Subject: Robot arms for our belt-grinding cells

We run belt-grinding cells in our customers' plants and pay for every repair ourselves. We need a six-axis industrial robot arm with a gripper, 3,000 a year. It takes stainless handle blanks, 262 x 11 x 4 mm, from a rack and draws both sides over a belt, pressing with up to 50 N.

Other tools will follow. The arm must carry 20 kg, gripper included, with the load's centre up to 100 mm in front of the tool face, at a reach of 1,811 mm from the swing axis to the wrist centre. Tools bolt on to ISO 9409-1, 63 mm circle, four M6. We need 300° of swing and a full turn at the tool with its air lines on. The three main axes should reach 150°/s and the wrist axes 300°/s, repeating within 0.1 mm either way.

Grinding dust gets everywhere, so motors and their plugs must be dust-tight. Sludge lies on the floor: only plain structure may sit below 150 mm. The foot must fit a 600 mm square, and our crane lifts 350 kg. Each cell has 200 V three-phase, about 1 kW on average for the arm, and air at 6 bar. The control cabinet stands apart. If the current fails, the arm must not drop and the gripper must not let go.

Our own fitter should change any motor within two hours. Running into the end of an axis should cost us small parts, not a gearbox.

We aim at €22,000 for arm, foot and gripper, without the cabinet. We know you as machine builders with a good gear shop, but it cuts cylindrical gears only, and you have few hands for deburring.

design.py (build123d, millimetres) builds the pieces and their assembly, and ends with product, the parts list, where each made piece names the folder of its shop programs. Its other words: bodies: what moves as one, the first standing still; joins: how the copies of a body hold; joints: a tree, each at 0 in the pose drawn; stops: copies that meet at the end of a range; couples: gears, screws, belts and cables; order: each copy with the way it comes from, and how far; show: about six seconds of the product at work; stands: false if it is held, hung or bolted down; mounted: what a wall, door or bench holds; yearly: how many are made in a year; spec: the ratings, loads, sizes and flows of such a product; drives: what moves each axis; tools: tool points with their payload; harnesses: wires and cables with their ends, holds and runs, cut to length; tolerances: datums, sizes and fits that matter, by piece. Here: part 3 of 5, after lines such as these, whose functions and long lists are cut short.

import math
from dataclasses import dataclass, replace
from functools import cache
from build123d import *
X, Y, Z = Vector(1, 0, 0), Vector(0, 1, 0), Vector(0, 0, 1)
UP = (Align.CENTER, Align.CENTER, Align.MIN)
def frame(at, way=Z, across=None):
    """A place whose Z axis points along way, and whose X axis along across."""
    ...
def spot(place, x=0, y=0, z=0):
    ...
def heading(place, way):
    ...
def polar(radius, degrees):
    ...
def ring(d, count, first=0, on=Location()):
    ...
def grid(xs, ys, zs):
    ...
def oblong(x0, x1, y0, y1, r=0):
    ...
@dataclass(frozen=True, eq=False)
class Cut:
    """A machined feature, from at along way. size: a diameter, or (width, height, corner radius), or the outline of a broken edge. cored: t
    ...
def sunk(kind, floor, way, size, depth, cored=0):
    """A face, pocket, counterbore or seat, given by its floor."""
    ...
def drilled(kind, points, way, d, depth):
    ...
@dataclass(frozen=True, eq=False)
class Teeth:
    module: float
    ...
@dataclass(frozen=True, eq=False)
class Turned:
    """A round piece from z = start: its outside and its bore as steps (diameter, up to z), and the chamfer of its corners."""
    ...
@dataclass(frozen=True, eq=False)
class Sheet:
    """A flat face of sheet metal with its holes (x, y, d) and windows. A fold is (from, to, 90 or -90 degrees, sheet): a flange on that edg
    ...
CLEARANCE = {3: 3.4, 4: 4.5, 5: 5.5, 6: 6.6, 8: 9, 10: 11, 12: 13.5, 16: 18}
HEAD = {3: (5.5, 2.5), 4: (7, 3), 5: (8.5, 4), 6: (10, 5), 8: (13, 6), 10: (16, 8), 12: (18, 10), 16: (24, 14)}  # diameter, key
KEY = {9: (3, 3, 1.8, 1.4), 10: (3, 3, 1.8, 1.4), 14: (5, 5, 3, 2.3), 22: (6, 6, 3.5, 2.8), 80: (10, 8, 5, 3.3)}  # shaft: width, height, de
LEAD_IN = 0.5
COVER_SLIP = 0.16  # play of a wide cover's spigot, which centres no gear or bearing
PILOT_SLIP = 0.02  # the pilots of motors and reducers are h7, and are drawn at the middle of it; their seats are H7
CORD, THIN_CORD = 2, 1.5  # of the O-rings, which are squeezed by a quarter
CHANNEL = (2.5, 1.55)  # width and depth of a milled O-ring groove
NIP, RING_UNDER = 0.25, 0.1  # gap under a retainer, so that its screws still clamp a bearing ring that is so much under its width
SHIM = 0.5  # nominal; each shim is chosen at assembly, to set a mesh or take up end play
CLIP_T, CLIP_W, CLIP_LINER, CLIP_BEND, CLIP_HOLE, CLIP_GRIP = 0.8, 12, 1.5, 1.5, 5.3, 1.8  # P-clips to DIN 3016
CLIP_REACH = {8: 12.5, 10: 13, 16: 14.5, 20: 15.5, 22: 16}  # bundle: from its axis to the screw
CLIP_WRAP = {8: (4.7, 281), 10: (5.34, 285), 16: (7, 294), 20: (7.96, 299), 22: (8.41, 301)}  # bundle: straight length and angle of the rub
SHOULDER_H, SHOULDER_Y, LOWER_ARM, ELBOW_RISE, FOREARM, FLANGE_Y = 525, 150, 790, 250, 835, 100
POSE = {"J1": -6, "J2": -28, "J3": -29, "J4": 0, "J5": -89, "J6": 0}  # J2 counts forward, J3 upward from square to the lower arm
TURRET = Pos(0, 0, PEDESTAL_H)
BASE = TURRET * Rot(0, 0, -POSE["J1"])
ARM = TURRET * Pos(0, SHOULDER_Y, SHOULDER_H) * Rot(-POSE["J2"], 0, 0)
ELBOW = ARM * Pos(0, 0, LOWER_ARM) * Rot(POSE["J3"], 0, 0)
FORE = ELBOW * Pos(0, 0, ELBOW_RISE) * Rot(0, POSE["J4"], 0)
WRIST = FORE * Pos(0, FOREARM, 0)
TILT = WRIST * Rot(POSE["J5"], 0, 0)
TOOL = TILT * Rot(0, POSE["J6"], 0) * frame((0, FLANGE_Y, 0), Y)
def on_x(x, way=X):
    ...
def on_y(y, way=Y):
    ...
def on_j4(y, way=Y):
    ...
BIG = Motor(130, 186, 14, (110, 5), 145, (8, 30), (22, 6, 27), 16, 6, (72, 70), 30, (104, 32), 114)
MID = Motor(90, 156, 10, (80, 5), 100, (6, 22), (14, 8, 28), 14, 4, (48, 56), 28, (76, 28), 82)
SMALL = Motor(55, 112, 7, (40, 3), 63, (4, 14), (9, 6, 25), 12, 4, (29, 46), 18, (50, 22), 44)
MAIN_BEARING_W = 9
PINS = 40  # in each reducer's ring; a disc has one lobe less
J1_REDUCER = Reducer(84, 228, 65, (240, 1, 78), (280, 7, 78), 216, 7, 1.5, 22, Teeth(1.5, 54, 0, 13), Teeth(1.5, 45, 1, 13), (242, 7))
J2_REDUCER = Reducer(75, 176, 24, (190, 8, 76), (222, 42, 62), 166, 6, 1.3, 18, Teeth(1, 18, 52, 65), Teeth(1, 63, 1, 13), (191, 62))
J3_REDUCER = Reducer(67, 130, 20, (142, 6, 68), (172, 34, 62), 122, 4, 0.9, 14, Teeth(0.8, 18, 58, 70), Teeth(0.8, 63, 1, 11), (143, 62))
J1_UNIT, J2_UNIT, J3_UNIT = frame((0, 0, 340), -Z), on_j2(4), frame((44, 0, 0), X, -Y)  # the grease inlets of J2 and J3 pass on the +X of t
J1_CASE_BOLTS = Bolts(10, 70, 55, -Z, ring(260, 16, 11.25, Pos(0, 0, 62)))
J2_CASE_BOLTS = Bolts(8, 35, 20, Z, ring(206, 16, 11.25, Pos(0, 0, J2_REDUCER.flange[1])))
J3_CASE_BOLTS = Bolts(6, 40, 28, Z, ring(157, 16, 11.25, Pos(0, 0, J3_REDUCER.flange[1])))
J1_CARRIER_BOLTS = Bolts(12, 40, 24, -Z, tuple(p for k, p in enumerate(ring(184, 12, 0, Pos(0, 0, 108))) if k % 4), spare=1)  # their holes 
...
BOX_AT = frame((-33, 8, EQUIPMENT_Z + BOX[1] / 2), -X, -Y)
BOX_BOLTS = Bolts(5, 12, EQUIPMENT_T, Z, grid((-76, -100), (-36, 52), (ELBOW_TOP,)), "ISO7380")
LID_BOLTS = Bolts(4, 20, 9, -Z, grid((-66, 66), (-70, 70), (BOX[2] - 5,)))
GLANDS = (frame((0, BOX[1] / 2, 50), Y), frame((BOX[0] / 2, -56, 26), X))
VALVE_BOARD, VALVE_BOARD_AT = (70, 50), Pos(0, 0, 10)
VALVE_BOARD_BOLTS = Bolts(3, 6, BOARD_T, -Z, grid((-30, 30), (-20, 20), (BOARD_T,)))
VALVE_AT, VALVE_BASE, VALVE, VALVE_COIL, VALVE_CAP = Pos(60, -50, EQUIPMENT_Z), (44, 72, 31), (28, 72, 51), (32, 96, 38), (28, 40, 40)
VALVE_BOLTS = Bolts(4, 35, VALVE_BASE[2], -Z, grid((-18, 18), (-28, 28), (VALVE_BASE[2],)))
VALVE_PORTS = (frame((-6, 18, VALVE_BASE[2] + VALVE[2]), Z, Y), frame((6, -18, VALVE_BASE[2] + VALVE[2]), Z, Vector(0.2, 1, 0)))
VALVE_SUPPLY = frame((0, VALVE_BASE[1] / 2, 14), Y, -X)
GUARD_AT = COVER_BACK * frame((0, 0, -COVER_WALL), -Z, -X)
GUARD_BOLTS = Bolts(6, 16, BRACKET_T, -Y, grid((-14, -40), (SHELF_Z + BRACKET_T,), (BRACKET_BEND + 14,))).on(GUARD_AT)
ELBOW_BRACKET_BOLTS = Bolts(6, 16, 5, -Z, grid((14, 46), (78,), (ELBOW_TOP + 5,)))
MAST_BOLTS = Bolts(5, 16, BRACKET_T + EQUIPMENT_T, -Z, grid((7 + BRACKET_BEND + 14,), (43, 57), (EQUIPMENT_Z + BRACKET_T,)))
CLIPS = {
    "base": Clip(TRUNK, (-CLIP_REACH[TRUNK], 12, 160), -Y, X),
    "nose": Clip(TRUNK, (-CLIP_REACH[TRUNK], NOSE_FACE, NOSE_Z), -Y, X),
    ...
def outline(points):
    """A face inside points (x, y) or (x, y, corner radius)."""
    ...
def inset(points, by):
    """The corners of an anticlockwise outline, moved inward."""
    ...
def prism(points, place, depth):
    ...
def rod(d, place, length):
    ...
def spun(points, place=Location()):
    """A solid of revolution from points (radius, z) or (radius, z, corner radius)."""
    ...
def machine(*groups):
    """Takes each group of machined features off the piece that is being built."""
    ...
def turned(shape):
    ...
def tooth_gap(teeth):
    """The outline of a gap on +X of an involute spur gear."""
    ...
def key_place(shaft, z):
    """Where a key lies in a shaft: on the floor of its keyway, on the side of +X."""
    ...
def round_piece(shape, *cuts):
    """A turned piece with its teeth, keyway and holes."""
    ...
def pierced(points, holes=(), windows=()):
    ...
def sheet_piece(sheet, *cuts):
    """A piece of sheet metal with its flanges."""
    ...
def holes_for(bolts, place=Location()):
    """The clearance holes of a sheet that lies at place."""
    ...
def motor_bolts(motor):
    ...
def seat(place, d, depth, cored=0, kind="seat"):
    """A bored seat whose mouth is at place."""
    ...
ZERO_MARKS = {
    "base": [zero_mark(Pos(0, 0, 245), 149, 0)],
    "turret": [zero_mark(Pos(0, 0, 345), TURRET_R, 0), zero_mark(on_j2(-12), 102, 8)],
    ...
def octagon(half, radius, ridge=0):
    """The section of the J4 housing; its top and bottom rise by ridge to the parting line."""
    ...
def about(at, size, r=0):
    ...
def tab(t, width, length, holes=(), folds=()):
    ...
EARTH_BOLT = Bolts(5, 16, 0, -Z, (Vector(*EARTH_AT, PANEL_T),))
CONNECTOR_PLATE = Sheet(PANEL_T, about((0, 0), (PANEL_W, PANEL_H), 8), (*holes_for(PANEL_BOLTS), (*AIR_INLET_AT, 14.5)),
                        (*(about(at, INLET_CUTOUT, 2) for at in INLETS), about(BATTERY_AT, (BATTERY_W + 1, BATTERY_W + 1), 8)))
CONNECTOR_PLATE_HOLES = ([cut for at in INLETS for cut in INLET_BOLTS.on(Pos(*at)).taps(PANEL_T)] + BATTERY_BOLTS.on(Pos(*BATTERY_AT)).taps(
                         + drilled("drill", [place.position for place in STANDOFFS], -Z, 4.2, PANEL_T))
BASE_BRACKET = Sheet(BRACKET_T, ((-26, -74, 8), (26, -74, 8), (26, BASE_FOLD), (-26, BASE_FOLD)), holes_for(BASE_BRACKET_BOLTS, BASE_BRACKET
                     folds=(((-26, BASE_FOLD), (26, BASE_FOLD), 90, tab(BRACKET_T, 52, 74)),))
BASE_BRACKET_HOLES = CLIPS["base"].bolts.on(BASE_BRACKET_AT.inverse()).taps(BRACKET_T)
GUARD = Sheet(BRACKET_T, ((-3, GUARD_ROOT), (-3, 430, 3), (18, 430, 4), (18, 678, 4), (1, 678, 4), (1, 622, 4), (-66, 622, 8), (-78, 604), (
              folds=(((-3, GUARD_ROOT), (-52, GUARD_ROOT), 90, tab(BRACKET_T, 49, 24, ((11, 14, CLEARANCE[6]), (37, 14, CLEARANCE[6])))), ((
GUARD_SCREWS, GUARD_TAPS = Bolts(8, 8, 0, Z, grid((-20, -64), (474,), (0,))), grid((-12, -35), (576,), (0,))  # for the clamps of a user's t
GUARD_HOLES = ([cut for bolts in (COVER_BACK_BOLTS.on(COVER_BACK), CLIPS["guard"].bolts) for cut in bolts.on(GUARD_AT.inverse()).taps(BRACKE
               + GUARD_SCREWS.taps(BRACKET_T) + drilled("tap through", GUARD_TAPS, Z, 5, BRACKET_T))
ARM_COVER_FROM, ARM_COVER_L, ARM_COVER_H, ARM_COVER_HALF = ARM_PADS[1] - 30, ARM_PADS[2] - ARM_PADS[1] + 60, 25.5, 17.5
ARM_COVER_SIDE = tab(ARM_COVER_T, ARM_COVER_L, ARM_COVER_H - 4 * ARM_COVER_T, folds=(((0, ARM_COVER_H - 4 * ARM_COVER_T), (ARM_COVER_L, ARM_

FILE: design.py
ARM_COVER = Sheet(ARM_COVER_T, oblong(0, ARM_COVER_L, -ARM_COVER_HALF, ARM_COVER_HALF),
                  folds=(((0, ARM_COVER_HALF), (ARM_COVER_L, ARM_COVER_HALF), 90, ARM_COVER_SIDE), ((ARM_COVER_L, -ARM_COVER_HALF), (0, -ARM_COVER_HALF), 90, ARM_COVER_SIDE)))
ELBOW_BRACKET_AT = Pos(0, 0, ELBOW_TOP)
ELBOW_BRACKET = Sheet(ELBOW_BRACKET_BOLTS.grip, ((4, 68, 3), (58, 68, 3), (84, 91, 8), (216, 91, 5), (216, 126, 5), (63, 126, 3), (63, 108, 3), (4, 108, 3)), holes_for(ELBOW_BRACKET_BOLTS))
ELBOW_BRACKET_HOLES = [cut for name in ("elbow in", "elbow out") for cut in CLIPS[name].bolts.on(ELBOW_BRACKET_AT.inverse()).taps(ELBOW_BRACKET.t)]
MAST_AT, MAST_ROOT = frame((7, 50, 0), X), EQUIPMENT_Z + BRACKET_BEND
MAST = Sheet(BRACKET_T, ((-15, MAST_ROOT), (15, MAST_ROOT), (15, ELBOW_RISE + 30, 5), (-15, ELBOW_RISE + 30, 5)),
             folds=(((15, MAST_ROOT), (-15, MAST_ROOT), 90, tab(BRACKET_T, 30, 22, ((8, 14, CLEARANCE[5]), (22, 14, CLEARANCE[5])))),))
MAST_HOLES = [cut for name in ("J4 leads", "J4 hoses") for cut in CLIPS[name].bolts.on(MAST_AT.inverse()).taps(BRACKET_T)]
EQUIPMENT_PLATE = Sheet(EQUIPMENT_T, EQUIPMENT, holes_for(EQUIPMENT_BOLTS) + holes_for(BOX_BOLTS) + holes_for(MAST_BOLTS))
EQUIPMENT_PLATE_HOLES = VALVE_BOLTS.on(ELBOW_BRACKET_AT.inverse() * VALVE_AT).taps(EQUIPMENT_T)
SOCKET_PLATE = Sheet(SOCKET_PLATE_T, oblong(-223, -168, -76, 13, 5), (*holes_for(CUP_BOLTS), *((*at, SOCKET_HOLE) for at in SOCKETS)))  # takes a knock on the plugs off the cover
FOREARM_COVER = replace(FORE_COVER, holes=holes_for(FORE_COVER_BOLTS, on_x(0)))
FOREARM_GASKET = replace(FOREARM_COVER, t=GASKET_T, windows=(FORE_WINDOW,))
WARNING_PLATE = Sheet(WARNING_T, oblong(-18, 18, -11, 11, 3), holes_for(WARNING_BOLTS))
DOG_HOLES = DOG_BOLTS.holes() + drilled("drill", [(*DOG_HOLE[:2], DOG.t)], -Z, DOG_HOLE[2], DOG.t)


def make_connector_plate():
    return sheet_piece(CONNECTOR_PLATE, CONNECTOR_PLATE_HOLES)


def make_base_bracket():
    return sheet_piece(BASE_BRACKET, BASE_BRACKET_HOLES)


def make_cable_guard():
    return sheet_piece(GUARD, GUARD_HOLES)


def make_arm_cable_cover():
    return sheet_piece(ARM_COVER)


def make_elbow_bracket():
    return sheet_piece(ELBOW_BRACKET, ELBOW_BRACKET_HOLES)


def make_cable_mast():
    return sheet_piece(MAST, MAST_HOLES)


def make_equipment_plate():
    return sheet_piece(EQUIPMENT_PLATE, EQUIPMENT_PLATE_HOLES)


def make_socket_plate():
    return sheet_piece(SOCKET_PLATE)


def make_forearm_cover():
    return sheet_piece(FOREARM_COVER)


def make_forearm_gasket():
    return sheet_piece(FOREARM_GASKET)


def make_stop_dog():
    return sheet_piece(DOG, DOG_HOLES)


@cache
def make_warning_plate():
    return sheet_piece(WARNING_PLATE)


# ---------------------------------------------------------------- turned pieces and gears

CABLE_PIPE_CUTS = (PIPE_BOLTS.holes(),)
J4_RETAINER_CUTS = (J4_RETAINER_BOLTS.sinks(6), J4_RETAINER_BOLTS.holes())
J4_SPINDLE_CUTS = (ROOT_BOLTS.sinks(9), ROOT_BOLTS.holes(), [sunk("pocket", key_place(J4_THREAD[0], J4_KEY[0]).position, -X, (KEY[80][0], J4_KEY[1], KEY[80][0] / 2 - 0.5), KEY[80][2])])
RETAINER_CUTS = (RETAINER_BOLTS.sinks(4.5), RETAINER_BOLTS.holes())
WRIST_COVER_CUTS = (WRIST_COVER_BOLTS.holes(), drilled("tap through", [plug.position for plug in WRIST_PLUGS], -Z, 8, 11))
J5_HUB_CUTS = (J5_BOLTS.holes(J5_SEAT_X - J5_WEB_X[0] + NIP),)
FLANGE_FACE = Pos(0, 0, FLANGE_Y)
FLANGE_CUTS = (BEVEL_BOLTS.taps(), STEM_BOLTS.on(FLANGE_FACE).taps())
FLANGE_PIN_HOLE = Cut("ream", spot(FLANGE_FACE, *FLANGE_PIN), -Z, 6, 8)  # a dowel hole like the others, but brought to H7 by grinding, after the seal track is hardened
STEM_CUTS = (STEM_BOLTS.sinks(7), STEM_BOLTS.holes(), GRIPPER_PLATE_BOLTS.taps() + drilled("ream", [FLANGE_PIN], Z, 6, 8) + drilled("ream", [STEM_PIN], -Z, 6, 8))


def make_cable_pipe():
    return round_piece(CABLE_PIPE, *CABLE_PIPE_CUTS)


def make_pipe_bush():
    return round_piece(PIPE_BUSH)


def make_centre_gear():
    return round_piece(CENTRE_GEAR)


def make_j1_pinion():
    return round_piece(J1_PINION)


def make_j2_pinion():
    return round_piece(J2_PINION)


def make_j3_pinion():
    return round_piece(J3_PINION)


@cache
def make_spur_pinion():
    return round_piece(SPUR_PINION)


@cache
def make_spur_wheel():
    return round_piece(SPUR_WHEEL)


@cache
def make_pinion_spacer():
    return round_piece(PINION_SPACER)


@cache
def make_pinion_sleeve():
    return round_piece(PINION_SLEEVE)


def make_cross_spacer():
    return round_piece(CROSS_SPACER)


def make_j4_spacer():
    return round_piece(J4_SPACER)


def make_j4_retainer():
    return round_piece(J4_RETAINER, *J4_RETAINER_CUTS)


def make_j4_spindle():
    return round_piece(J4_SPINDLE, *J4_SPINDLE_CUTS)


def make_j4_liner():
    return round_piece(J4_LINER)


@cache
def make_wrist_retainer():
    return round_piece(RETAINER, *RETAINER_CUTS)


def make_wrist_cover():
    return round_piece(WRIST_COVER, *WRIST_COVER_CUTS)


def make_j5_hub():
    return round_piece(J5_HUB, *J5_HUB_CUTS)


def make_tool_flange():
    return round_piece(FLANGE, *FLANGE_CUTS, [FLANGE_PIN_HOLE], ZERO_MARKS["tool"])


def make_wrist_liner():
    return round_piece(WRIST_LINER)


def make_gripper_stem():
    return round_piece(STEM, *STEM_CUTS)


# ---------------------------------------------------------------- milled pieces


def case_cuts(groove, drives, bolts, dowels, dowel_depth):
    """A gear case: the rooms of its spur gears with an O-ring groove round them, its dowel and screw holes, and the seats of its motors."""
    (x0, y0, r), _, (x1, y1, _), _ = groove
    groups = [[Cut("channel", Vector((x0 + x1) / 2, (y0 + y1) / 2), -Z, (x1 - x0, y1 - y0, r), CHANNEL[1])]
              + drilled("drill", [(p.X, p.Y, 0) for p in bolts.seats], -Z, CLEARANCE[bolts.d], CASE_T) + drilled("ream", dowels, -Z, 6, dowel_depth)]
    for drive in drives:
        motor = Pos((drive * SMALL_MOTOR).position)
        groups += [drilled("sink", [drive.position], -Z, *room) for room in (WHEEL_ROOM, NUT_ROOM)]
        groups += [drilled("sink", [spot(motor, z=CASE_T)], -Z, PINION_ROOM, CASE_T - MOTOR_SEAT + 1), seat(motor, SMALL.pilot[0], MOTOR_SEAT) + motor_bolts(SMALL).on(motor).taps()]
    return tuple(groups)


J4_CASE_CUTS = case_cuts(J4_CASE_GROOVE, [Location()], J4_CASE_BOLTS, J4_DOWELS, 8) + (CUP_BOLTS.on(J4_DRIVE.inverse() * CUP_SIDE).taps(),)
WRIST_CASE_CUTS = case_cuts(WRIST_CASE_GROOVE, WRIST_CASE_DRIVES, WRIST_BOLTS, WRIST_DOWELS, CASE_T + 1) + (WRIST_CASE_BOLTS.sinks(CASE_T - WRIST_CASE_BOLTS.grip), WRIST_CASE_BOLTS.holes())
J4_COVER_OUTLINE = octagon(*DRUM_ROWS[0][1:])

J4_COVER_CUTS = (seat(Pos(0, 0, -J4_COVER_SPIGOT), 74, J4_COVER_T + J4_COVER_SPIGOT - 1, kind="sink"), seat(Pos(0, 0, -J4_COVER_SPIGOT), J4_REAR_SEAL[1], 11, 74),
                 seat(frame((0, 0, J4_COVER_T), -Z), *J4_COVER_DISH, kind="sink") + J4_COVER_BOLTS.sinks(6), J4_COVER_BOLTS.holes())
GRIPPER_PLATE_CUTS = (GRIPPER_PLATE_BOLTS.sinks(7) + seat(frame((0, 0, GRIPPER_Z), -Z), STEM_PILOT, GRIPPER_PLATE_T),
                      GRIPPER_PLATE_BOLTS.holes() + drilled("drill", [(p.X, p.Y, GRIPPER_Z) for p in GRIPPER_BOLTS.seats], -Z, CLEARANCE[6], GRIPPER_PLATE_T) + CLIPS["gripper hoses"].bolts.taps()
                      + drilled("ream", [STEM_PIN], Z, 6, 8) + drilled("ream", GRIPPER_PINS, -Z, 6, 8))
FINGER_AT = on_x(-FINGER_W / 2)
FINGER_NEST = sunk("pocket", (NEST_Y, BLANK_Z, FINGER_W / 2), X, (BLANK[2] + NEST_PLAY, FINGER_W + 12, 4.5), NEST)
FINGER_CUTS = ([FINGER_NEST, sunk("pocket", (FINGER_Y, JAW_Z + 20, FINGER_W / 2), X, (JAW[2] + 8, JAW[0] + SLOT_PLAY, 4.5), FINGER_SLOT)], [replace(FINGER_NEST, kind="lead-in", depth=2 * LEAD_IN)],
               FINGER_BOLTS.on(FINGER_AT.inverse()).sinks(7), FINGER_BOLTS.on(FINGER_AT.inverse()).holes())


def block_piece(points, bottom, top, cuts):
    with BuildPart() as piece:
        extrude(Pos(0, 0, bottom) * outline(points), top - bottom)
        machine(*cuts)
    return piece.part


def make_j4_gear_case():
    return block_piece(J4_CASE, -CASE_T, 0, J4_CASE_CUTS)


def make_wrist_gear_case():
    return block_piece(WRIST_CASE, -CASE_T, 0, WRIST_CASE_CUTS)


def make_j4_rear_cover():
    with BuildPart() as cover:
        extrude(outline(J4_COVER_OUTLINE), J4_COVER_T)
        with Locations((0, 0, -J4_COVER_SPIGOT)):
            Cylinder((J4_COVER_PILOT - COVER_SLIP) / 2, J4_COVER_SPIGOT, align=UP)
        machine(*J4_COVER_CUTS)
    return cover.part


def make_gripper_plate():
    return block_piece(GRIPPER, GRIPPER_Z - GRIPPER_PLATE_T, GRIPPER_Z, GRIPPER_PLATE_CUTS)


@cache
def make_gripper_finger():
    return block_piece(FINGER, 0, FINGER_W, FINGER_CUTS)


# ---------------------------------------------------------------- circuit boards, bare


def make_battery_board():
    return sheet_piece(Sheet(BOARD_T, about((0, 0), BATTERY_BOARD), tuple((p.X, p.Y, BOARD_HOLE) for p in BATTERY_BOARD_BOLTS.seats)))


def make_valve_board():
    return sheet_piece(Sheet(BOARD_T, about((0, 0), VALVE_BOARD), tuple((p.X, p.Y, BOARD_HOLE) for p in VALVE_BOARD_BOLTS.seats)))


# ---------------------------------------------------------------- bought: servo motors


def motor_sockets(motor):
    """The mouths of the power socket and of the encoder socket."""
    if motor is SMALL:
        return [frame((0, y, -motor.length), -Z) for y in (10, -10)]
    out, apart, back = (17, 24, 118) if motor is BIG else (11, 12, 108)
    return [frame((motor.square / 2 + out, y, -back), Z, Y) for y in (apart, -apart)]


def motor_stack(motor):
    """Where the magnets, the brake and the encoder begin, behind the flange."""
    magnets = -motor.flange - 10
    return magnets, magnets - motor.rotor[1] - 4, motor.cap[1] - motor.length


def oring_groove(bore, z):
    return spun(oblong(bore / 2 - 0.1, bore / 2 + 1.35 * CORD, z - 0.75 * CORD, z))


@cache
def make_motor_stator(motor):
    half, journal = motor.square / 2, motor.shaft[0] + 3
    magnets, brake, encoder = motor_stack(motor)
    waist = motor.bolt_circle - HEAD[motor.bolt[0]][0] - 3
    with BuildPart() as stator:
        extrude(outline(oblong(-half, half, -half, half, half / 6)), -motor.flange)
        with BuildSketch():
            Rectangle(motor.square, motor.square)
            Rectangle(waist, waist, rotation=45, mode=Mode.INTERSECT)
        extrude(amount=encoder)
        Cylinder((motor.pilot[0] - PILOT_SLIP) / 2, motor.pilot[1], align=UP)
        for mouth in motor_sockets(motor) if motor is not SMALL else ():
            out = mouth.position.X - half
            add(rod(1.6 * out, mouth * Pos(0, 0, -20), 20))
            add(prism(oblong(-0.6 * out, 0.6 * out, 0, out + 1), mouth * Pos(0, 0, -20), 10))
        add(rod(journal + 0.1, Pos(0, 0, encoder), motor.length), mode=Mode.SUBTRACT)
        add(rod(motor.rotor[0] + 1, frame((0, 0, magnets + 0.2), -Z), motor.rotor[1] + 0.4), mode=Mode.SUBTRACT)
        add(rod(0.75 * motor.square, frame((0, 0, brake), -Z), motor.brake), mode=Mode.SUBTRACT)
        add(oring_groove(motor.oring, 0), mode=Mode.SUBTRACT)
        machine(motor_bolts(motor).holes())
    return stator.part


def motor_key(motor):
    return key_place(motor.shaft[0], motor.shaft[1] + 2 + motor.key / 2)


@cache
def make_motor_rotor(motor):
    d, shoulder, end = motor.shaft
    magnets, _, encoder = motor_stack(motor)
    with BuildPart() as rotor:
        add(turned(Turned(encoder - 10, ((motor.cap[0] - 16, encoder - 8), (d + 3, magnets - motor.rotor[1]), (motor.rotor[0], magnets), (d + 3, shoulder), (d, end)), edge=0.3)))  # code disc, magnets, shaft
        add(motor_key(motor) * make_key(d, motor.key), mode=Mode.SUBTRACT)
        add(rod(motor.end_thread, frame((0, 0, end), -Z), 3 * motor.end_thread), mode=Mode.SUBTRACT)
    return rotor.part


@cache
def make_motor_brake(motor):
    top = motor_stack(motor)[1]
    return round_piece(Turned(top - motor.brake, ((0.75 * motor.square, top),), ((motor.shaft[0] + 3.5, top),)))


@cache
def make_motor_encoder(motor):
    r, top = motor.cap[0] / 2, motor_stack(motor)[2]
    with BuildPart() as cap:
        add(spun(((0, -motor.length), (r, -motor.length, r / 8), (r, top), (r - 5, top), (r - 5, top - 12), (0, top - 12))))
        for mouth in motor_sockets(motor) if motor is SMALL else ():
            add(spun(oblong(6, 9, -9, 0), mouth), mode=Mode.SUBTRACT)  # round a sunk M12 socket
    return cap.part


# ---------------------------------------------------------------- bought: cycloidal reducers


def reducer_stack(unit):
    """Where the room for the discs begins, a disc's thickness, and where the room ends."""
    start, disc = round(0.38 * unit.length), round(0.14 * unit.length)
    return start, disc, start + 2 * disc + 3


def crank_spots(unit):
    return ring(2 * (unit.sun.pitch_r + unit.planet.pitch_r), 3)


def post_spots(unit):
    return ring(round(0.66 * unit.pin_circle), 3, 60), round(0.17 * unit.pin_circle)


def main_bearing_zs(unit):
    start, _, end = reducer_stack(unit)
    return start - MAIN_BEARING_W, end


def reducer_seal_z(unit):
    return unit.body[2] - 7 if unit is J1_REDUCER else unit.body[1] + 2


@cache
def make_reducer_case(unit, bolts):
    start, _, end = reducer_stack(unit)
    (body, low, high), (flange, under, over), r = unit.body, unit.flange, unit.carrier / 2
    with BuildPart() as case:
        add(turned(Turned(low, ((body - PILOT_SLIP, under), (flange, over), *([(body - PILOT_SLIP, high)] if high > over else [])), ((2 * r + 0.5, start), (unit.pin_circle + 1, end), (2 * r + 0.5, high)))))
        add([rod(unit.pin, Pos(p), end - start) for p in ring(unit.pin_circle, PINS, -90 / PINS, Pos(0, 0, start))])
        for z, width in (*((z, MAIN_BEARING_W) for z in main_bearing_zs(unit)), (reducer_seal_z(unit), 5)):
            add(spun(oblong(r, r + 3, z, z + width)), mode=Mode.SUBTRACT)
        add(oring_groove(unit.oring[0], unit.oring[1] + 0.75 * CORD * (unit is J1_REDUCER)), mode=Mode.SUBTRACT)
        machine(bolts.holes(), *([bolts.sinks(17)] if unit is J1_REDUCER else []))
    return case.part


@cache
def make_reducer_carrier(unit, *tapped):
    start, _, end = reducer_stack(unit)
    posts, post = post_spots(unit)
    low, high = main_bearing_zs(unit)
    with BuildPart() as carrier:
        add(turned(Turned(0, ((unit.carrier - PILOT_SLIP, low), (unit.carrier - 6.1, start)), ((unit.bore, start),))))
        add([rod(post, Pos(p.X, p.Y, start), end - start) for p in posts])
        add(turned(Turned(end, ((unit.carrier - 6.1, high + MAIN_BEARING_W), (unit.carrier - PILOT_SLIP, unit.length)), ((unit.bore, unit.length),))))
        Cylinder(unit.sun.tip / 2 + 3, 16, align=UP, mode=Mode.SUBTRACT)
        with Locations(*crank_spots(unit)):
            Cylinder(unit.planet.tip / 2 + 0.7, unit.planet.end + 0.2, align=UP, mode=Mode.SUBTRACT)
            Cylinder(unit.crank / 2 + 0.05, end + 12.2, align=UP, mode=Mode.SUBTRACT)
        machine(*(bolts.taps() for bolts in tapped))
    return carrier.part


@cache
def make_reducer_crank(unit):
    start, disc, end = reducer_stack(unit)
    with BuildPart() as crank:
        add(round_piece(Turned(unit.planet.start, ((unit.planet.tip, unit.planet.end), (unit.crank, end + 12)), teeth=(unit.planet,))))
        for k, side in enumerate((1, -1)):
            add(rod(unit.crank + 10, Pos(side * unit.throw, 0, start + 0.5 + k * (disc + 1)), disc + 1))
        add([rod(unit.crank + 16, Pos(0, 0, start + 0.1 + k * (disc + 1)), 0.8) for k in range(3)])
    return crank.part


@cache
def make_reducer_disc(unit):
    """The path of a ring pin as the disc sees it, less the pin's radius and a little play."""
    posts, post = post_spots(unit)
    count, rim = 8 * (PINS - 1), []
    for k in range(count):
        turn = 360 * k / count
        pin, throw = Vector(*polar(unit.pin_circle / 2, turn - 90 / PINS)), Vector(*polar(unit.throw, PINS * turn))
        rim.append(pin - throw - (pin - throw * PINS).normalized() * (unit.pin / 2 + 0.15))
    with BuildPart() as disc:
        extrude(Face(Wire([Edge.make_three_point_arc(rim[k], rim[k + 1], rim[(k + 2) % count]) for k in range(0, count, 2)])), reducer_stack(unit)[1], dir=Z)
        Hole(unit.bore / 2 + unit.throw + 1)
        with Locations(*crank_spots(unit)):
            Hole(unit.crank / 2 + 5.05)
        with Locations(*posts):
            Hole(post / 2 + unit.throw + 0.5)
    return disc.part


@cache
def make_main_bearing(unit):
    return make_ring(unit.carrier - 6, unit.carrier + 6, MAIN_BEARING_W)


# ---------------------------------------------------------------- bought: lapped hypoid and bevel pairs; their flanks are drawn uncrowned and with more play than they have


def thread_section(pair, half, *heights):
    """A trapezoid across a pinion's thread or its gap, as (height, along the pinion); half: its half width at height 0."""
    side = [(h, half + h * math.tan(math.radians(pair.flank))) for h in heights]
    return outline((*side, *((h, -w) for h, w in side[::-1])))


def hypoid_mesh(axis):
    """The wheel's tooth tips, with Z out of its face and Y along the pinion; and the pinion's place as seen from there, with the joint at zero."""
    wheel, drive, z, way = {"J4": (on_j4(0), J4_DRIVE, J4_RING.start, -Z), "J5": (on_x(0), J5_DRIVE, J5_RING.outside[-1][1], Z), "J6": (on_x(0), J6_DRIVE, J6_RING.outside[-1][1], Z)}[axis]
    tips = frame((0, 0, z), way, heading(wheel.inverse() * drive, Z)) * Rot(0, 0, -90)
    return tips, (wheel * tips).inverse() * drive


def hypoid_gaps(axis):
    """The spiral tracks that the pinion's thread leaves in the wheel's face as both turn."""
    pair, (tips, pinion) = HYPOIDS[axis], hypoid_mesh(axis)
    half_depth, crest = (pair.head[0] / 2 - pair.stand) / 2, pinion.position.Y + pair.head[1]
    near, far = (math.sqrt(r * r - pair.offset**2) + beyond for r, beyond in zip(pair.face, (-pair.pitch, pair.pitch)))
    section = thread_section(pair, pair.pitch / 4 + pair.play, -half_depth - HYPOID_CLEARANCE, half_depth + 0.2).outer_wire()
    ys = [-near - (far - near) * k / 6 for k in range(7)]
    gap = Solid.make_loft([Rot(0, 0, 360 * (crest - y) / (pair.lead * pair.ratio)) * frame((pair.offset, y, -half_depth), X, Z) * section for y in ys])
    return [tips * Rot(0, 0, 360 * k / HYPOID_TEETH) * gap for k in range(HYPOID_TEETH)]


def spline(diameters, start, end, play=0):
    """An involute spline of 30 degrees; its flanks are drawn straight."""
    count, module = SPLINE
    flank = [(d / 2, 90 / count + math.degrees((play - (d - count * module) * math.tan(math.radians(30))) / d)) for d in diameters]
    tooth = [*((r, -a) for r, a in flank), *flank[::-1]]
    return prism([polar(r, a + 360 * k / count) for k in range(count) for r, a in tooth], Pos(0, 0, start), end - start)


@cache
def make_hypoid_wheel(axis):
    pair, (shape, hub) = HYPOIDS[axis], {"J4": (J4_RING, 54), "J5": (J5_RING, 0), "J6": (J6_RING, 11)}[axis]
    with BuildPart() as wheel:
        add(round_piece(shape, *([J5_BOLTS.sinks(J5_WEB_X[1] - J5_SEAT_X), J5_BOLTS.holes()] if axis == "J5" else [])))
        if hub:  # the face is relieved between hub and teeth
            add(spun(oblong(hub, pair.face[0], pair.stand - pair.head[0] / 2 - 2 * HYPOID_CLEARANCE, 1), hypoid_mesh(axis)[0]), mode=Mode.SUBTRACT)
        if axis == "J6":
            add(spline(SPLINE_HUB, shape.start, shape.outside[-1][1], 0.01), mode=Mode.SUBTRACT)
        add(hypoid_gaps(axis), mode=Mode.SUBTRACT)
    return wheel.part


@cache
def make_hypoid_pinion(axis):
    pair, shoulder = HYPOIDS[axis], PINION_SEAT + SHIM
    (d, start, end), lead = pair.head, abs(pair.lead)
    half_depth, middle = (d / 2 - pair.stand) / 2, (d / 2 + pair.stand) / 2
    section = Plane.XZ * Pos(middle, 0) * thread_section(pair, pair.pitch / 4, -half_depth - HYPOID_CLEARANCE, half_depth + 0.2)
    turn = Solid.sweep(section, Edge.make_helix(lead, lead, middle, lefthand=pair.lead < 0), is_frenet=True)
    first = frame((0, 0, start + pair.pitch / 2), Z, heading(hypoid_mesh(axis)[1].inverse(), -Z))
    with BuildPart() as pinion:
        add(turned(Turned(-21, ((8, -14.5), (10, 2 * SHIM), (PINION_BEARING[0], shoulder), (PINION_SHOULDER[0], shoulder + PINION_SHOULDER[1]), (pair.neck, start), (d, end)), edge=0.3)))
        for k in range(-pair.starts - 1, math.ceil((end - start) / pair.pitch)):
            add(first * Pos(0, 0, k * pair.pitch) * turn, mode=Mode.SUBTRACT)
        add(WHEEL_KEY * make_key(10, 12), mode=Mode.SUBTRACT)
    return pinion.part


def bevel_teeth(count, mate, first):
    """For a bevel gear whose apex is the origin: its tips (radius, z) at toe and heel, and its gaps, which begin first pitches from +X."""
    cone, r, z = math.atan2(count, mate), BEVEL_MODULE * count / 2, BEVEL_MODULE * mate / 2
    out = Vector(math.cos(cone), 0, -math.sin(cone))
    gap = Solid.make_loft([frame((0, 0, f * (z + r * r / z)), Vector(r, 0, z).normalized(), out) * tooth_gap(Teeth(f * BEVEL_MODULE, count / math.cos(cone), 0, 0))
                           for f in (BEVEL_FACE[0] - 0.02, BEVEL_FACE[1] + 0.08)], ruled=True)
    return [(f * (r + BEVEL_MODULE * out.X), f * (z + BEVEL_MODULE * out.Z)) for f in BEVEL_FACE], [Rot(0, 0, (k + first) * 360 / count) * gap for k in range(count)]


def make_bevel_pinion():
    tips, gaps = bevel_teeth(BEVEL_TEETH, BEVEL_RATIO * BEVEL_TEETH, 0)
    with BuildPart() as pinion:
        add(turned(CROSS_SHAFT))
        add(spun(((0, 35.2), (14.5, 35.2), *tips, (19, CROSS_SHAFT.start), (0, CROSS_SHAFT.start))))
        add(gaps, mode=Mode.SUBTRACT)
        add(spline(SPLINE_SHAFT, CROSS_SHAFT.outside[1][1], CROSS_SHAFT.outside[2][1]))
    return pinion.part


def make_bevel_wheel():
    tips, gaps = bevel_teeth(BEVEL_RATIO * BEVEL_TEETH, BEVEL_TEETH, 0.5)
    with BuildPart() as wheel:
        add(spun(((25.5, 19.5), (32.7, 19.5), *tips, (tips[1][0], 30), (39.5, 34), (39.5, 44 - SHIM), (35, 44 - SHIM), (35, 47), (25.5, 47))))
        add(gaps, mode=Mode.SUBTRACT)
        machine(BEVEL_BOLTS.sinks(21), BEVEL_BOLTS.holes())
    return wheel.part


WHEEL_KEY = key_place(10, -7)


# ---------------------------------------------------------------- bought: bearings, seals and fasteners


@cache
def make_ring(bore, outside, width):
    with BuildPart() as piece:
        Cylinder(outside / 2, width, align=UP)
        Hole(bore / 2)
    return piece.part


def make_hose_grommet():
    (hole, plug, height), (neck, wall), (lip, length, lead) = HOSE_GROMMET, HOSE_SHOULDER, GROMMET_LIP
    tip = -wall - length
    with BuildPart() as grommet:
        add(spun(((hole / 2, tip), (lip / 2 - lead, tip), (lip / 2, tip + lead), (lip / 2, -wall), (neck / 2, -wall), (neck / 2, 0), (plug / 2, 0), (plug / 2, height), (hole / 2, height))))
    return grommet.part


@cache
def make_bearing(size, outer):
    """One ring of a bearing; the row of balls or rollers is drawn as a ridge on the inner ring."""
    bore, outside, width = size
    r, h, c = (bore + outside) / 4 + (0.15 if outer else -0.15), (outside - bore) / 9, width / 2
    rim = (outside if outer else bore) / 2
    with BuildPart() as piece:
        add(spun(((r, 0), (rim, 0, 0.5), (rim, width, 0.5), (r, width), (r, c + h), (r + h, c), (r, c - h))))
    return piece.part


@cache
def make_lip_seal(size):
    """DIN 3760 A; the air side lies on z = 0."""
    bore, outside, width = size
    section = ((0.3, 0), (1, 0), (1, 1), (0.75, 1), (0.75, 0.3), (0.45, 0.3), (0.45, 0.9), (0.25, 0.9), (0, 0.75), (0, 0.65), (0.3, 0.3))
    with BuildPart() as seal:
        add(spun([(bore / 2 + a * (outside - bore) / 2, b * width) for a, b in section]))
    return seal.part


@cache
def make_oring(bore, cord=CORD):
    with BuildPart() as oring:
        Torus((bore + cord) / 2, cord / 2)
    return oring.part


def make_case_oring(groove):
    """An O-ring as it lies in the oblong groove of a gear case."""
    path = outline(groove).outer_wire()
    with BuildPart() as oring:
        with BuildSketch(Plane(path @ 0, z_dir=path % 0)):
            Circle(CORD / 2)
        sweep(path=path)
    return oring.part


@cache
def make_circlip(bore, outside, t):
    with BuildPart() as clip:
        add(make_ring(bore, outside, t))
        add(prism(oblong(0, outside, -bore / 12, bore / 12), Location(), t), mode=Mode.SUBTRACT)
    return clip.part


@cache
def make_key(shaft, length):
    with BuildPart() as key:
        with BuildSketch():
            SlotOverall(length, KEY[shaft][0])
        extrude(amount=KEY[shaft][1])
    return key.part


@cache
def make_dowel(length):
    return round_piece(Turned(0, ((6, length),), edge=0.6))


def hexagon(flats, place, depth):
    return prism([polar(flats / math.sqrt(3), a) for a in range(0, 360, 60)], place, depth)


@cache
def make_screw(d, length, norm="ISO4762"):
    head, key = HEAD[d] if norm == "ISO4762" else (1.9 * d, 0.6 * d)
    high, tip = d if norm == "ISO4762" else 0.55 * d, min(0.12 * d, 0.6)
    crown = ((head / 2, 0.9 * d), (head / 2 - 0.08 * d, d)) if norm == "ISO4762" else ((head / 2, 0.15 * high), (0.45 * head, 0.4 * high), (0.21 * head, high))
    with BuildPart() as screw:
        add(spun(((0, -length), (d / 2 - tip, -length), (d / 2, tip - length), (d / 2, 0), (head / 2, 0), *crown, (0, high))))
        add(hexagon(key, Pos(0, 0, high), -0.55 * high), mode=Mode.SUBTRACT)
    return screw.part


@cache
def make_nut(d, flats, height):
    with BuildPart() as nut:
        add(hexagon(flats, Location(), height))
        Hole(d / 2)
    return nut.part


def make_lock_nut():
    outside, start, end = J4_NUT
    with BuildPart() as nut:
        add(turned(Turned(start, ((outside, end),), ((J4_THREAD[0], end),), 2)))
        with PolarLocations(outside / 2, 4, 45):
            Box(7, 8, 2 * end, mode=Mode.SUBTRACT)
    return nut.part


@cache
def make_plug(d, length, head, high):
    with BuildPart() as plug:
        add(turned(Turned(-length, ((d, 0), (head, high)))))
        add(hexagon(head / 3, Pos(0, 0, high), -high), mode=Mode.SUBTRACT)
    return plug.part


@cache
def make_stop_pin():
    with BuildPart() as pin:
        add(turned(Turned(-STOP_STUD[1], ((STOP_STUD[0], 0), STOP_COLLAR, (STOP_CORE, STOP_L)))))
        add(hexagon(12, Pos(0, 0, STOP_L), -8), mode=Mode.SUBTRACT)
    return pin.part


def make_buffer(d):
    return make_ring(STOP_CORE - 0.5, d, STOP_L - STOP_COLLAR[1])


@cache
def make_eye_bolt():
    """DIN 580 M10."""
    with BuildPart() as eye:
        add(turned(Turned(-17, ((10, 0), (25, 7)), edge=1)))
        with Locations((0, 0, 23)):
            Torus(17.5, 5, rotation=(90, 0, 0))
    return eye.part


@cache
def make_clip(d):
    """The steel band, drawn closed: its lower leg lies on z = 0, the bundle runs along Y, and the screw is at +X."""
    loop, bend = d / 2 + CLIP_LINER + CLIP_T / 2, CLIP_BEND + CLIP_T / 2
    centre, upper, end = loop + CLIP_T / 2, CLIP_GRIP - CLIP_T / 2, CLIP_REACH[d] + CLIP_W / 2
    fall = math.asin((centre - upper - bend) / (loop + bend))
    knee = (loop + bend) * math.cos(fall)
    with BuildPart() as band:
        with BuildLine(Plane.XZ) as path:
            Line((end, CLIP_T / 2), (0, CLIP_T / 2))
            CenterArc((0, centre), loop, -90, -270 - math.degrees(fall))
            CenterArc((knee, upper + bend), bend, 180 - math.degrees(fall), 90 + math.degrees(fall))
            Line((knee, upper), (end, upper))
        with BuildSketch(Plane(origin=(end, 0, CLIP_T / 2), x_dir=Y, z_dir=-X)):
            Rectangle(CLIP_W, CLIP_T)
        sweep(path=path.line)
        with Locations((CLIP_REACH[d], 0)):
            Hole(CLIP_HOLE / 2)
        fillet(band.edges().filter_by(Axis.Z).group_by(Axis.X)[-1], 0.4 * CLIP_W)
    return band.part


@cache
def make_clip_liner(d):
    """The rubber channel that grips the band's edges; the screw presses its lips flat."""
    run, arc = CLIP_WRAP[d]
    with BuildPart() as liner:
        with BuildSketch(Plane.YZ) as channel:
            with Locations((0, CLIP_LINER / 2)):
                Rectangle(CLIP_W + 2.4, 2 * CLIP_T + CLIP_LINER)
            with Locations((0, CLIP_T / 2)):
                Rectangle(CLIP_W + 0.1, CLIP_T + 0.1, mode=Mode.SUBTRACT)
            with Locations((0, -0.5)):
                Rectangle(CLIP_W - 4, 1.2, mode=Mode.SUBTRACT)
        extrude(amount=run)
        revolve(channel.sketch, axis=Axis((0, 0, d / 2 + CLIP_LINER + CLIP_T), Y), revolution_arc=arc)
        split(bisect_by=Plane.XY)
    return liner.part


# ---------------------------------------------------------------- bought: sockets, cells, box, valve and gripper


@cache
def make_inlet():
    with BuildPart() as inlet:
        extrude(Pos(0, 0, PANEL_T) * pierced(about((0, 0), INLET_FLANGE, 4), holes_for(INLET_BOLTS)), INLET_BOLTS.grip)
        add(prism(about((0, 0), (73, INLET_FLANGE[1]), 4), Pos(0, 0, PANEL_T), INLET_H))
        lever = prism(INLET_LEVER, on_y(INLET_OVER_LEVERS / 2 - 2, -Y), INLET_OVER_LEVERS - 4) - prism(inset(about((0, 0), INLET_FLANGE), -0.5), Location(), 2 * INLET_H)
        pin = rod(6, on_y(INLET_OVER_LEVERS / 2, -Y) * Pos(*INLET_PIN), INLET_OVER_LEVERS)
        add([Rot(0, 0, turn) * part for turn in (0, 180) for part in (pin, lever)])
        add(prism(inset(about((0, 0), INLET_CUTOUT, 3), 0.5), Pos(0, 0, -INLET_BACK), INLET_BACK + PANEL_T))
        add(prism(about((0, 0), INLET_CUTOUT, 3), Pos(0, 0, PANEL_T + INLET_H), -14), mode=Mode.SUBTRACT)
    return inlet.part


CELLS = grid((-14, 14), (-14, 14), (PANEL_T + 4 - BATTERY_DEPTH + 3,))


def make_battery_box():
    with BuildPart() as box:
        extrude(Pos(0, 0, PANEL_T) * pierced(about((0, 0), BATTERY_FLANGE, 6), holes_for(BATTERY_BOLTS)), 4)
        add(prism(about((0, 0), (BATTERY_W, BATTERY_W), 10), Pos(0, 0, PANEL_T + 4), -BATTERY_DEPTH))
        add([rod(CELL[0] + 0.4, Pos(p), BATTERY_DEPTH) for p in CELLS], mode=Mode.SUBTRACT)
    return box.part


def make_battery_cap():
    with BuildPart() as cap:
        extrude(Pos(0, 0, PANEL_T + 4) * pierced(about((0, 0), BATTERY_FLANGE, 6), holes_for(BATTERY_BOLTS)), 3)
        add([rod(10, Pos(p.X, p.Y, p.Z + CELL[1]), 2) for p in CELLS])  # contacts
    return cap.part


@cache
def make_cell():
    return round_piece(Turned(0, ((CELL[0], CELL[1] - 1.5), (7, CELL[1]))))


def make_air_inlet():
    return round_piece(Turned(-18, ((14, PANEL_T), (19, PANEL_T + 5), (13, PANEL_T + 16)), ((4, PANEL_T + 16),)))


@cache
def make_panel_socket():
    """It goes in from behind with its wires on, so the cover comes off the harness by two nuts."""
    back = -SOCKET_PLATE_T - CUP_WALL
    return round_piece(Turned(-12, ((20, back - 3), (30, back), (25, 4), (23, 18))))


def make_tool_plug():
    return round_piece(Turned(5, ((30, 28), (25, 58), (18, TOOL_PLUG_L)), ((23, 18), (1, TOOL_PLUG_L)), 1.5))


def make_socket_cap():
    with BuildPart() as cap:
        add(turned(Turned(5, ((30, 28), (24, 44)), edge=1.5)))
        Cylinder(11.5, 18, align=UP, mode=Mode.SUBTRACT)
    return cap.part


@cache
def make_gland(cable):
    with BuildPart() as gland:
        add(turned(Turned(-8, ((16, 5.5), (21, 25)), edge=3)))
        add(hexagon(20, Location(), 3.5))
        Hole(cable / 2)
    return gland.part


BOX_FEET = BOX_BOLTS.on(BOX_AT.inverse())


def make_junction_box():
    wall, depth = about((0, 0), BOX, 6), BOX[2] - BOX_LID
    with BuildPart() as box:
        extrude(outline(wall), depth)
        add(prism(inset(wall, BOX_WALL), Pos(0, 0, BOX_WALL), depth), mode=Mode.SUBTRACT)
        add([rod(11, Pos(p.X, p.Y, 1), depth - 1) for p in LID_BOLTS.seats])
        add([rod(7, Pos(p.X, p.Y, 1), VALVE_BOARD_AT.position.Z - 1) for p in VALVE_BOARD_BOLTS.seats])
        add([rod(12, frame(p + Y * (BOX_FEET.grip + 1), Y), 13) for p in BOX_FEET.seats])
        machine(LID_BOLTS.taps() + VALVE_BOARD_BOLTS.on(VALVE_BOARD_AT).taps() + BOX_FEET.taps() + [Cut("drill", place.position, heading(place, -Z), 16, BOX_WALL) for place in GLANDS])
    return box.part


def make_box_lid():
    wall, low = about((0, 0), BOX, 6), BOX[2] - BOX_LID
    with BuildPart() as lid:
        add(prism(wall, Pos(0, 0, low), BOX_LID))
        fillet(lid.edges().group_by(Axis.Z)[-1], 1)
        add(prism(inset(wall, 13), Pos(0, 0, low), BOX_LID - BOX_WALL), mode=Mode.SUBTRACT)
        machine(LID_BOLTS.sinks(5), LID_BOLTS.holes())
    return lid.part


def make_valve_body():
    with BuildPart() as valve:
        extrude(pierced(about((0, 0), VALVE_BASE, 1), holes_for(VALVE_BOLTS)), VALVE_BASE[2])
        add(prism(about((0, 0), VALVE, 1), Pos(0, 0, VALVE_BASE[2]), VALVE[2]))
        add([rod(PORT_THREAD[0], place * Pos(0, 0, -8), 8) for place in (*VALVE_PORTS, VALVE_SUPPLY)], mode=Mode.SUBTRACT)
    return valve.part


@cache
def make_valve_end(size, side):
    """The coil (side -1) or the spring cap (1) of the valve."""
    width, length, height = size
    with BuildPart() as end:
        place = frame((0, side * VALVE[1] / 2, VALVE_BASE[2] + VALVE[2] / 2), Y * side)
        add(prism(about((0, 0), (width, height), 5), place, length - 10))
        add(rod(0.7 * width, place, length))
    return end.part


@cache
def make_elbow_fitting():
    """Push-in elbow G1/8; the tube leaves along +X."""
    with BuildPart() as fitting:
        add(turned(Turned(-6, ((PORT_THREAD[0], 0), (12, FITTING_MOUTH[2] + 7)), edge=1)))
        add(hexagon(13, Location(), 5))
        add(rod(11, frame((0, 0, FITTING_MOUTH[2]), X), FITTING_MOUTH[0]))
        add(rod(4, Pos(0, 0, -6), FITTING_MOUTH[2] + 9), mode=Mode.SUBTRACT)
        add(rod(3, frame((0, 0, FITTING_MOUTH[2]), X), FITTING_MOUTH[0]), mode=Mode.SUBTRACT)
    return fitting.part


def make_straight_fitting():
    return round_piece(Turned(-6, ((PORT_THREAD[0], 0), (14, 6), (12, FITTING_MOUTH[0])), ((4, FITTING_MOUTH[0]),)))


def jaw_foot(play, start, length):
    """The T-shaped foot of a jaw, or with play its slot in the gripper's body."""
    side = ((6 + play, JAW_Z + 1), (6 + play, JAW_Z - 6 + play), (12 + play, JAW_Z - 6 + play), (12 + play, JAW_Z - 14 - play))
    return prism((*side, *((-x, z) for x, z in side[::-1])), on_y(start + length, -Y), length)


def make_gripper_body():
    with BuildPart() as body:
        add(prism(GRIPPER, Pos(0, 0, GRIPPER_Z), GRIPPER_H))
        add([Rot(0, 0, turn) * jaw_foot(0.05, JAW_WEB / 2, JAW_FOOT + JAW_STROKE) for turn in (0, 180)], mode=Mode.SUBTRACT)
        add(prism(about((0, 0), (2 * RACK[0] + 0.2, 2 * (RACK[2] + JAW_STROKE + 1))), Pos(0, 0, JAW_TEETH.start - 0.1), 8.1), mode=Mode.SUBTRACT)
        add(rod(6.05, Pos(0, 0, JAW_TEETH.start - 12.1), 13), mode=Mode.SUBTRACT)
        add([prism(about((x, y), (8, 4)), Pos(0, 0, GRIPPER_Z), GRIPPER_H) for x in (-42, 42) for y in (-16, 16)], mode=Mode.SUBTRACT)  # sensor grooves
        add([rod(PORT_THREAD[0], place * Pos(0, 0, -8), 8) for place in GRIPPER_PORTS], mode=Mode.SUBTRACT)
        machine(GRIPPER_BOLTS.taps() + [Cut("ream", GRIPPER_PINS[0], Z, 6, 8), Cut("pocket", GRIPPER_PINS[1], Z, (8, 6, 2.9), 8)])  # a round and an oblong dowel hole
    return body.part


@cache
def make_gripper_jaw():
    with BuildPart() as jaw:
        add(jaw_foot(0, JAW_WEB / 2, JAW_FOOT))
        add(prism(oblong(-JAW[0] / 2, JAW[0] / 2, JAW_AT, JAW_AT + JAW[1]), Pos(0, 0, JAW_Z + 0.5), JAW[2]))
        back, start, end = RACK
        line, low = JAW_TEETH.pitch_r, Pos(0, 0, JAW_TEETH.start)
        add([prism(oblong(line - 1, back, start, end), low, 7.5), prism(oblong(line + 1.5, back - 1, 1, end), low, 9)])
        gap = ((line - 1.1, -1.22), (line + 1.25, -0.36), (line + 1.25, 0.36), (line - 1.1, 1.22))
        add([prism(gap, low * Pos(0, k * math.pi), 7.5) for k in range(-4, 3)], mode=Mode.SUBTRACT)
        machine(FINGER_BOLTS.taps(JAW[1]))
    return jaw.part


def make_gripper_pinion():
    return round_piece(Turned(JAW_TEETH.start - 12, ((6, JAW_TEETH.start), (JAW_TEETH.tip, JAW_TEETH.end)), teeth=(JAW_TEETH,)))


def make_blank():
    with BuildPart() as blank:
        with Locations((FINGER_W / 2 - BLANK[0] / 2, 0, BLANK_Z)):
            Box(*BLANK)
        fillet(blank.edges().filter_by(Axis.Y), 4)
    return blank.part


# ---------------------------------------------------------------- places

J1_AT, J2_AT, J3_AT = BASE * J1_UNIT, TURRET * J2_UNIT, ELBOW * J3_UNIT
J1_SWING, J2_SWING, J3_SWING = (-POSE[axis] for axis in ("J1", "J2", "J3"))  # of each reducer's case on its carrier
J1_CASE_AT, J2_CASE_AT, J3_CASE_AT = J1_AT * Rot(0, 0, J1_SWING), J2_AT * Rot(0, 0, J2_SWING), J3_AT * Rot(0, 0, J3_SWING)
J1_STAGE, SPUR_STAGE = J1_WHEEL_TEETH.count / J1_PINION_TEETH.count, SPUR_WHEEL_TEETH.count / SPUR_PINION_TEETH.count


def sun_ratio(unit):
    return PINS * unit.planet.count / unit.sun.count


def crank_places(at, unit, swing):
    return [at * Pos(p) * Rot(0, 0, PINS * swing) for p in crank_spots(unit)]


def disc_places(at, unit, swing):
    """The second disc is the first one turned over, half a turn of the cranks further on."""
    start, disc, _ = reducer_stack(unit)
    return [at * Pos(*polar(unit.throw, PINS * swing), start + 1), at * Pos(*polar(-unit.throw, PINS * swing), start + 2 * disc + 2) * Rot(180, 0, 0)]


def along(place, *zs):
    return [place * Pos(0, 0, z) for z in zs]


CENTRE_GEAR_TURN = J1_SWING * (sun_ratio(J1_REDUCER) + 1)
J1_MOTOR_AT, J2_MOTOR_AT, J3_MOTOR_AT = TURRET * J1_MOTOR * SOCKETS_ROUND, TURRET * J2_MOTOR * SOCKETS_ROUND, ELBOW * J3_MOTOR
J1_ROTOR = TURRET * J1_MOTOR * Rot(0, 0, CENTRE_GEAR_TURN * J1_STAGE)
J2_ROTOR = TURRET * J2_MOTOR * Rot(0, 0, -J2_SWING * sun_ratio(J2_REDUCER))
J3_ROTOR = ELBOW * J3_MOTOR * Rot(0, 0, -J3_SWING * sun_ratio(J3_REDUCER))
BIG_MOTORS, BIG_ROTORS = (J1_MOTOR_AT, J2_MOTOR_AT), (J1_ROTOR, J2_ROTOR)
DRIVES = (ELBOW * J4_DRIVE, WRIST * J5_DRIVE, WRIST * J6_DRIVE)

SMALL_MOTORS = (DRIVES[0] * SMALL_MOTOR, *(WRIST * WRIST_CASE_AT * place for place in WRIST_MOTORS))
HYPOID_RATIO = {"J4": HYPOIDS["J4"].ratio, "J5": -HYPOIDS["J5"].ratio, "J6": -HYPOIDS["J6"].ratio}  # the teeth of the J4 wheel look back along its axis
PINION_TURNS = [ratio * turn for ratio, turn in zip(HYPOID_RATIO.values(), (POSE["J4"], POSE["J5"], POSE["J5"] - BEVEL_RATIO * POSE["J6"]))]
PINIONS = tuple(place * Rot(0, 0, turn) for place, turn in zip(DRIVES, PINION_TURNS))
SMALL_ROTORS = tuple(place * SMALL_MOTOR * Rot(0, 0, -SPUR_STAGE * turn) for place, turn in zip(DRIVES, PINION_TURNS))
PANEL_AT, PIPE_AT, BOX_PLACE, VALVE_PLACE = BASE * PANEL, BASE * Pos(0, 0, PIPE_Z), ELBOW * BOX_AT, ELBOW * VALVE_AT
PIPE_BEARINGS = along(TURRET, PIPE_BEARING_Z, PIPE_BEARING_Z + PIPE_BEARING[2])
PIPE_CIRCLIPS = TURRET * Pos(0, 0, PIPE_BEARING_Z + 2 * PIPE_BEARING[2])
DRUM_AT, SPINDLE_AT, HEAD_AT, HUB_AT, RING_AT, FLANGE_AT = ELBOW * on_j4(0), FORE * on_y(0), WRIST * on_x(0), TILT * on_x(0), TILT * on_y(0), TOOL * Pos(0, 0, -FLANGE_Y)
RETAINERS, WRIST_COVER_AT = (WRIST * J5_RETAINER, TILT * J6_RETAINER), WRIST * on_x(HEAD_X[1])
STOPS = (BASE * J1_STOP, TURRET * J2_STOP, ELBOW * J3_STOP)
WARNINGS = (TURRET * WARNING_AT[0], ELBOW * WARNING_AT[1])
PLUGS = (*(TURRET * place for place in TURRET_PLUGS), *(ARM * place for place in ARM_PLUGS), *(ELBOW * place for place in ELBOW_PLUGS), *(WRIST_COVER_AT * place for place in WRIST_PLUGS))
FITTINGS = (*(VALVE_PLACE * place for place in VALVE_PORTS), *(TOOL * place for place in GRIPPER_PORTS))
PIPE_IN_CARRIER = PIPE_BOLTS.on(J1_AT.inverse() * PIPE_AT)
JAWS = tuple(TOOL * Rot(0, 0, turn) * Pos(0, JAW_SPARE) for turn in (0, 180))
SQUEEZED, THIN_SQUEEZED = (Pos(0, 0, -0.375 * cord) for cord in (CORD, THIN_CORD))  # an O-ring in its groove
# The J2 and J3 carriers are bedded on a bead of flange sealant that runs inside their screws; it is not drawn
LINKS = {"base": BASE, "turret": TURRET, "lower arm": ARM, "elbow": ELBOW, "forearm": FORE, "tilt": TILT, "tool": TOOL}
CLIP_LINK = {"base": "base", "nose": "turret", "guard": "turret", "shelf": "turret", "arm low": "lower arm", "arm high": "lower arm", "elbow out": "elbow", "elbow in": "elbow",
             "J4 leads": "elbow", "J4 hoses": "elbow", "fore leads": "forearm", "fore hoses": "forearm", "tilt hoses": "tilt", "gripper hoses": "tool"}


def clips(d, make):
    return [LINKS[CLIP_LINK[name]] * clip.place * Pos(CLIP_REACH[d], 0, 0) * Rot(0, 0, 180) * make(d) for name, clip in CLIPS.items() if clip.d == d]


SCREWS = {  # each kind: its groups, as (body, screws); cap screws are class 12.9
    "Foot bolt": [("base", FOOT_BOLTS.on(BASE))],
    "Panel screw": [("base", PANEL_BOLTS.on(PANEL_AT))],
    "Inlet screw": [("base", INLET_BOLTS.on(PANEL_AT * Pos(*at))) for at in INLETS],
    "Battery cap screw": [("base", BATTERY_BOLTS.on(PANEL_AT * Pos(*BATTERY_AT)))],
    "Earth stud": [("base", EARTH_BOLT.on(PANEL_AT))],
    "Board screw": [("base", BATTERY_BOARD_BOLTS.on(PANEL_AT * BATTERY_BOARD_AT)), ("elbow", VALVE_BOARD_BOLTS.on(BOX_PLACE * VALVE_BOARD_AT))],
    "Bracket screw": [("base", BASE_BRACKET_BOLTS.on(BASE)), ("turret", GUARD_BOLTS.on(TURRET)), ("elbow", ELBOW_BRACKET_BOLTS.on(ELBOW)), ("elbow", EQUIPMENT_BOLTS.on(ELBOW))],
    "Pipe screw": [("base", PIPE_BOLTS.on(PIPE_AT))],
    "J1 carrier screw": [("base", J1_CARRIER_BOLTS.on(J1_AT))],
    "J1 case screw": [("turret", J1_CASE_BOLTS.on(J1_CASE_AT))],
    "J2 carrier screw": [("turret", J2_CARRIER_BOLTS.on(J2_AT))],
    "J2 case screw": [("lower arm", J2_CASE_BOLTS.on(J2_CASE_AT))],
    "J3 carrier screw": [("elbow", J3_CARRIER_BOLTS.on(J3_AT))],
    "J3 case screw": [("lower arm", J3_CASE_BOLTS.on(J3_CASE_AT))],
    "Dog screw": [("turret", DOG_BOLTS.on(TURRET * DOG_AT))],
    "Guard screw": [("turret", GUARD_SCREWS.on(TURRET * GUARD_AT))],
    "Main motor screw": [("turret", motor_bolts(BIG).on(place)) for place in BIG_MOTORS],
    "J3 motor screw": [("elbow", motor_bolts(MID).on(J3_MOTOR_AT))],
    "Wrist motor screw": [(body, motor_bolts(SMALL).on(place)) for body, place in zip(("elbow", "forearm", "forearm"), SMALL_MOTORS)],
    "J1 pinion screw, thread lock": [("J1 rotor", J1_PINION_BOLT.on(J1_ROTOR))],
    "J2 pinion screw, thread lock": [("J2 rotor", J2_PINION_BOLT.on(J2_ROTOR))],
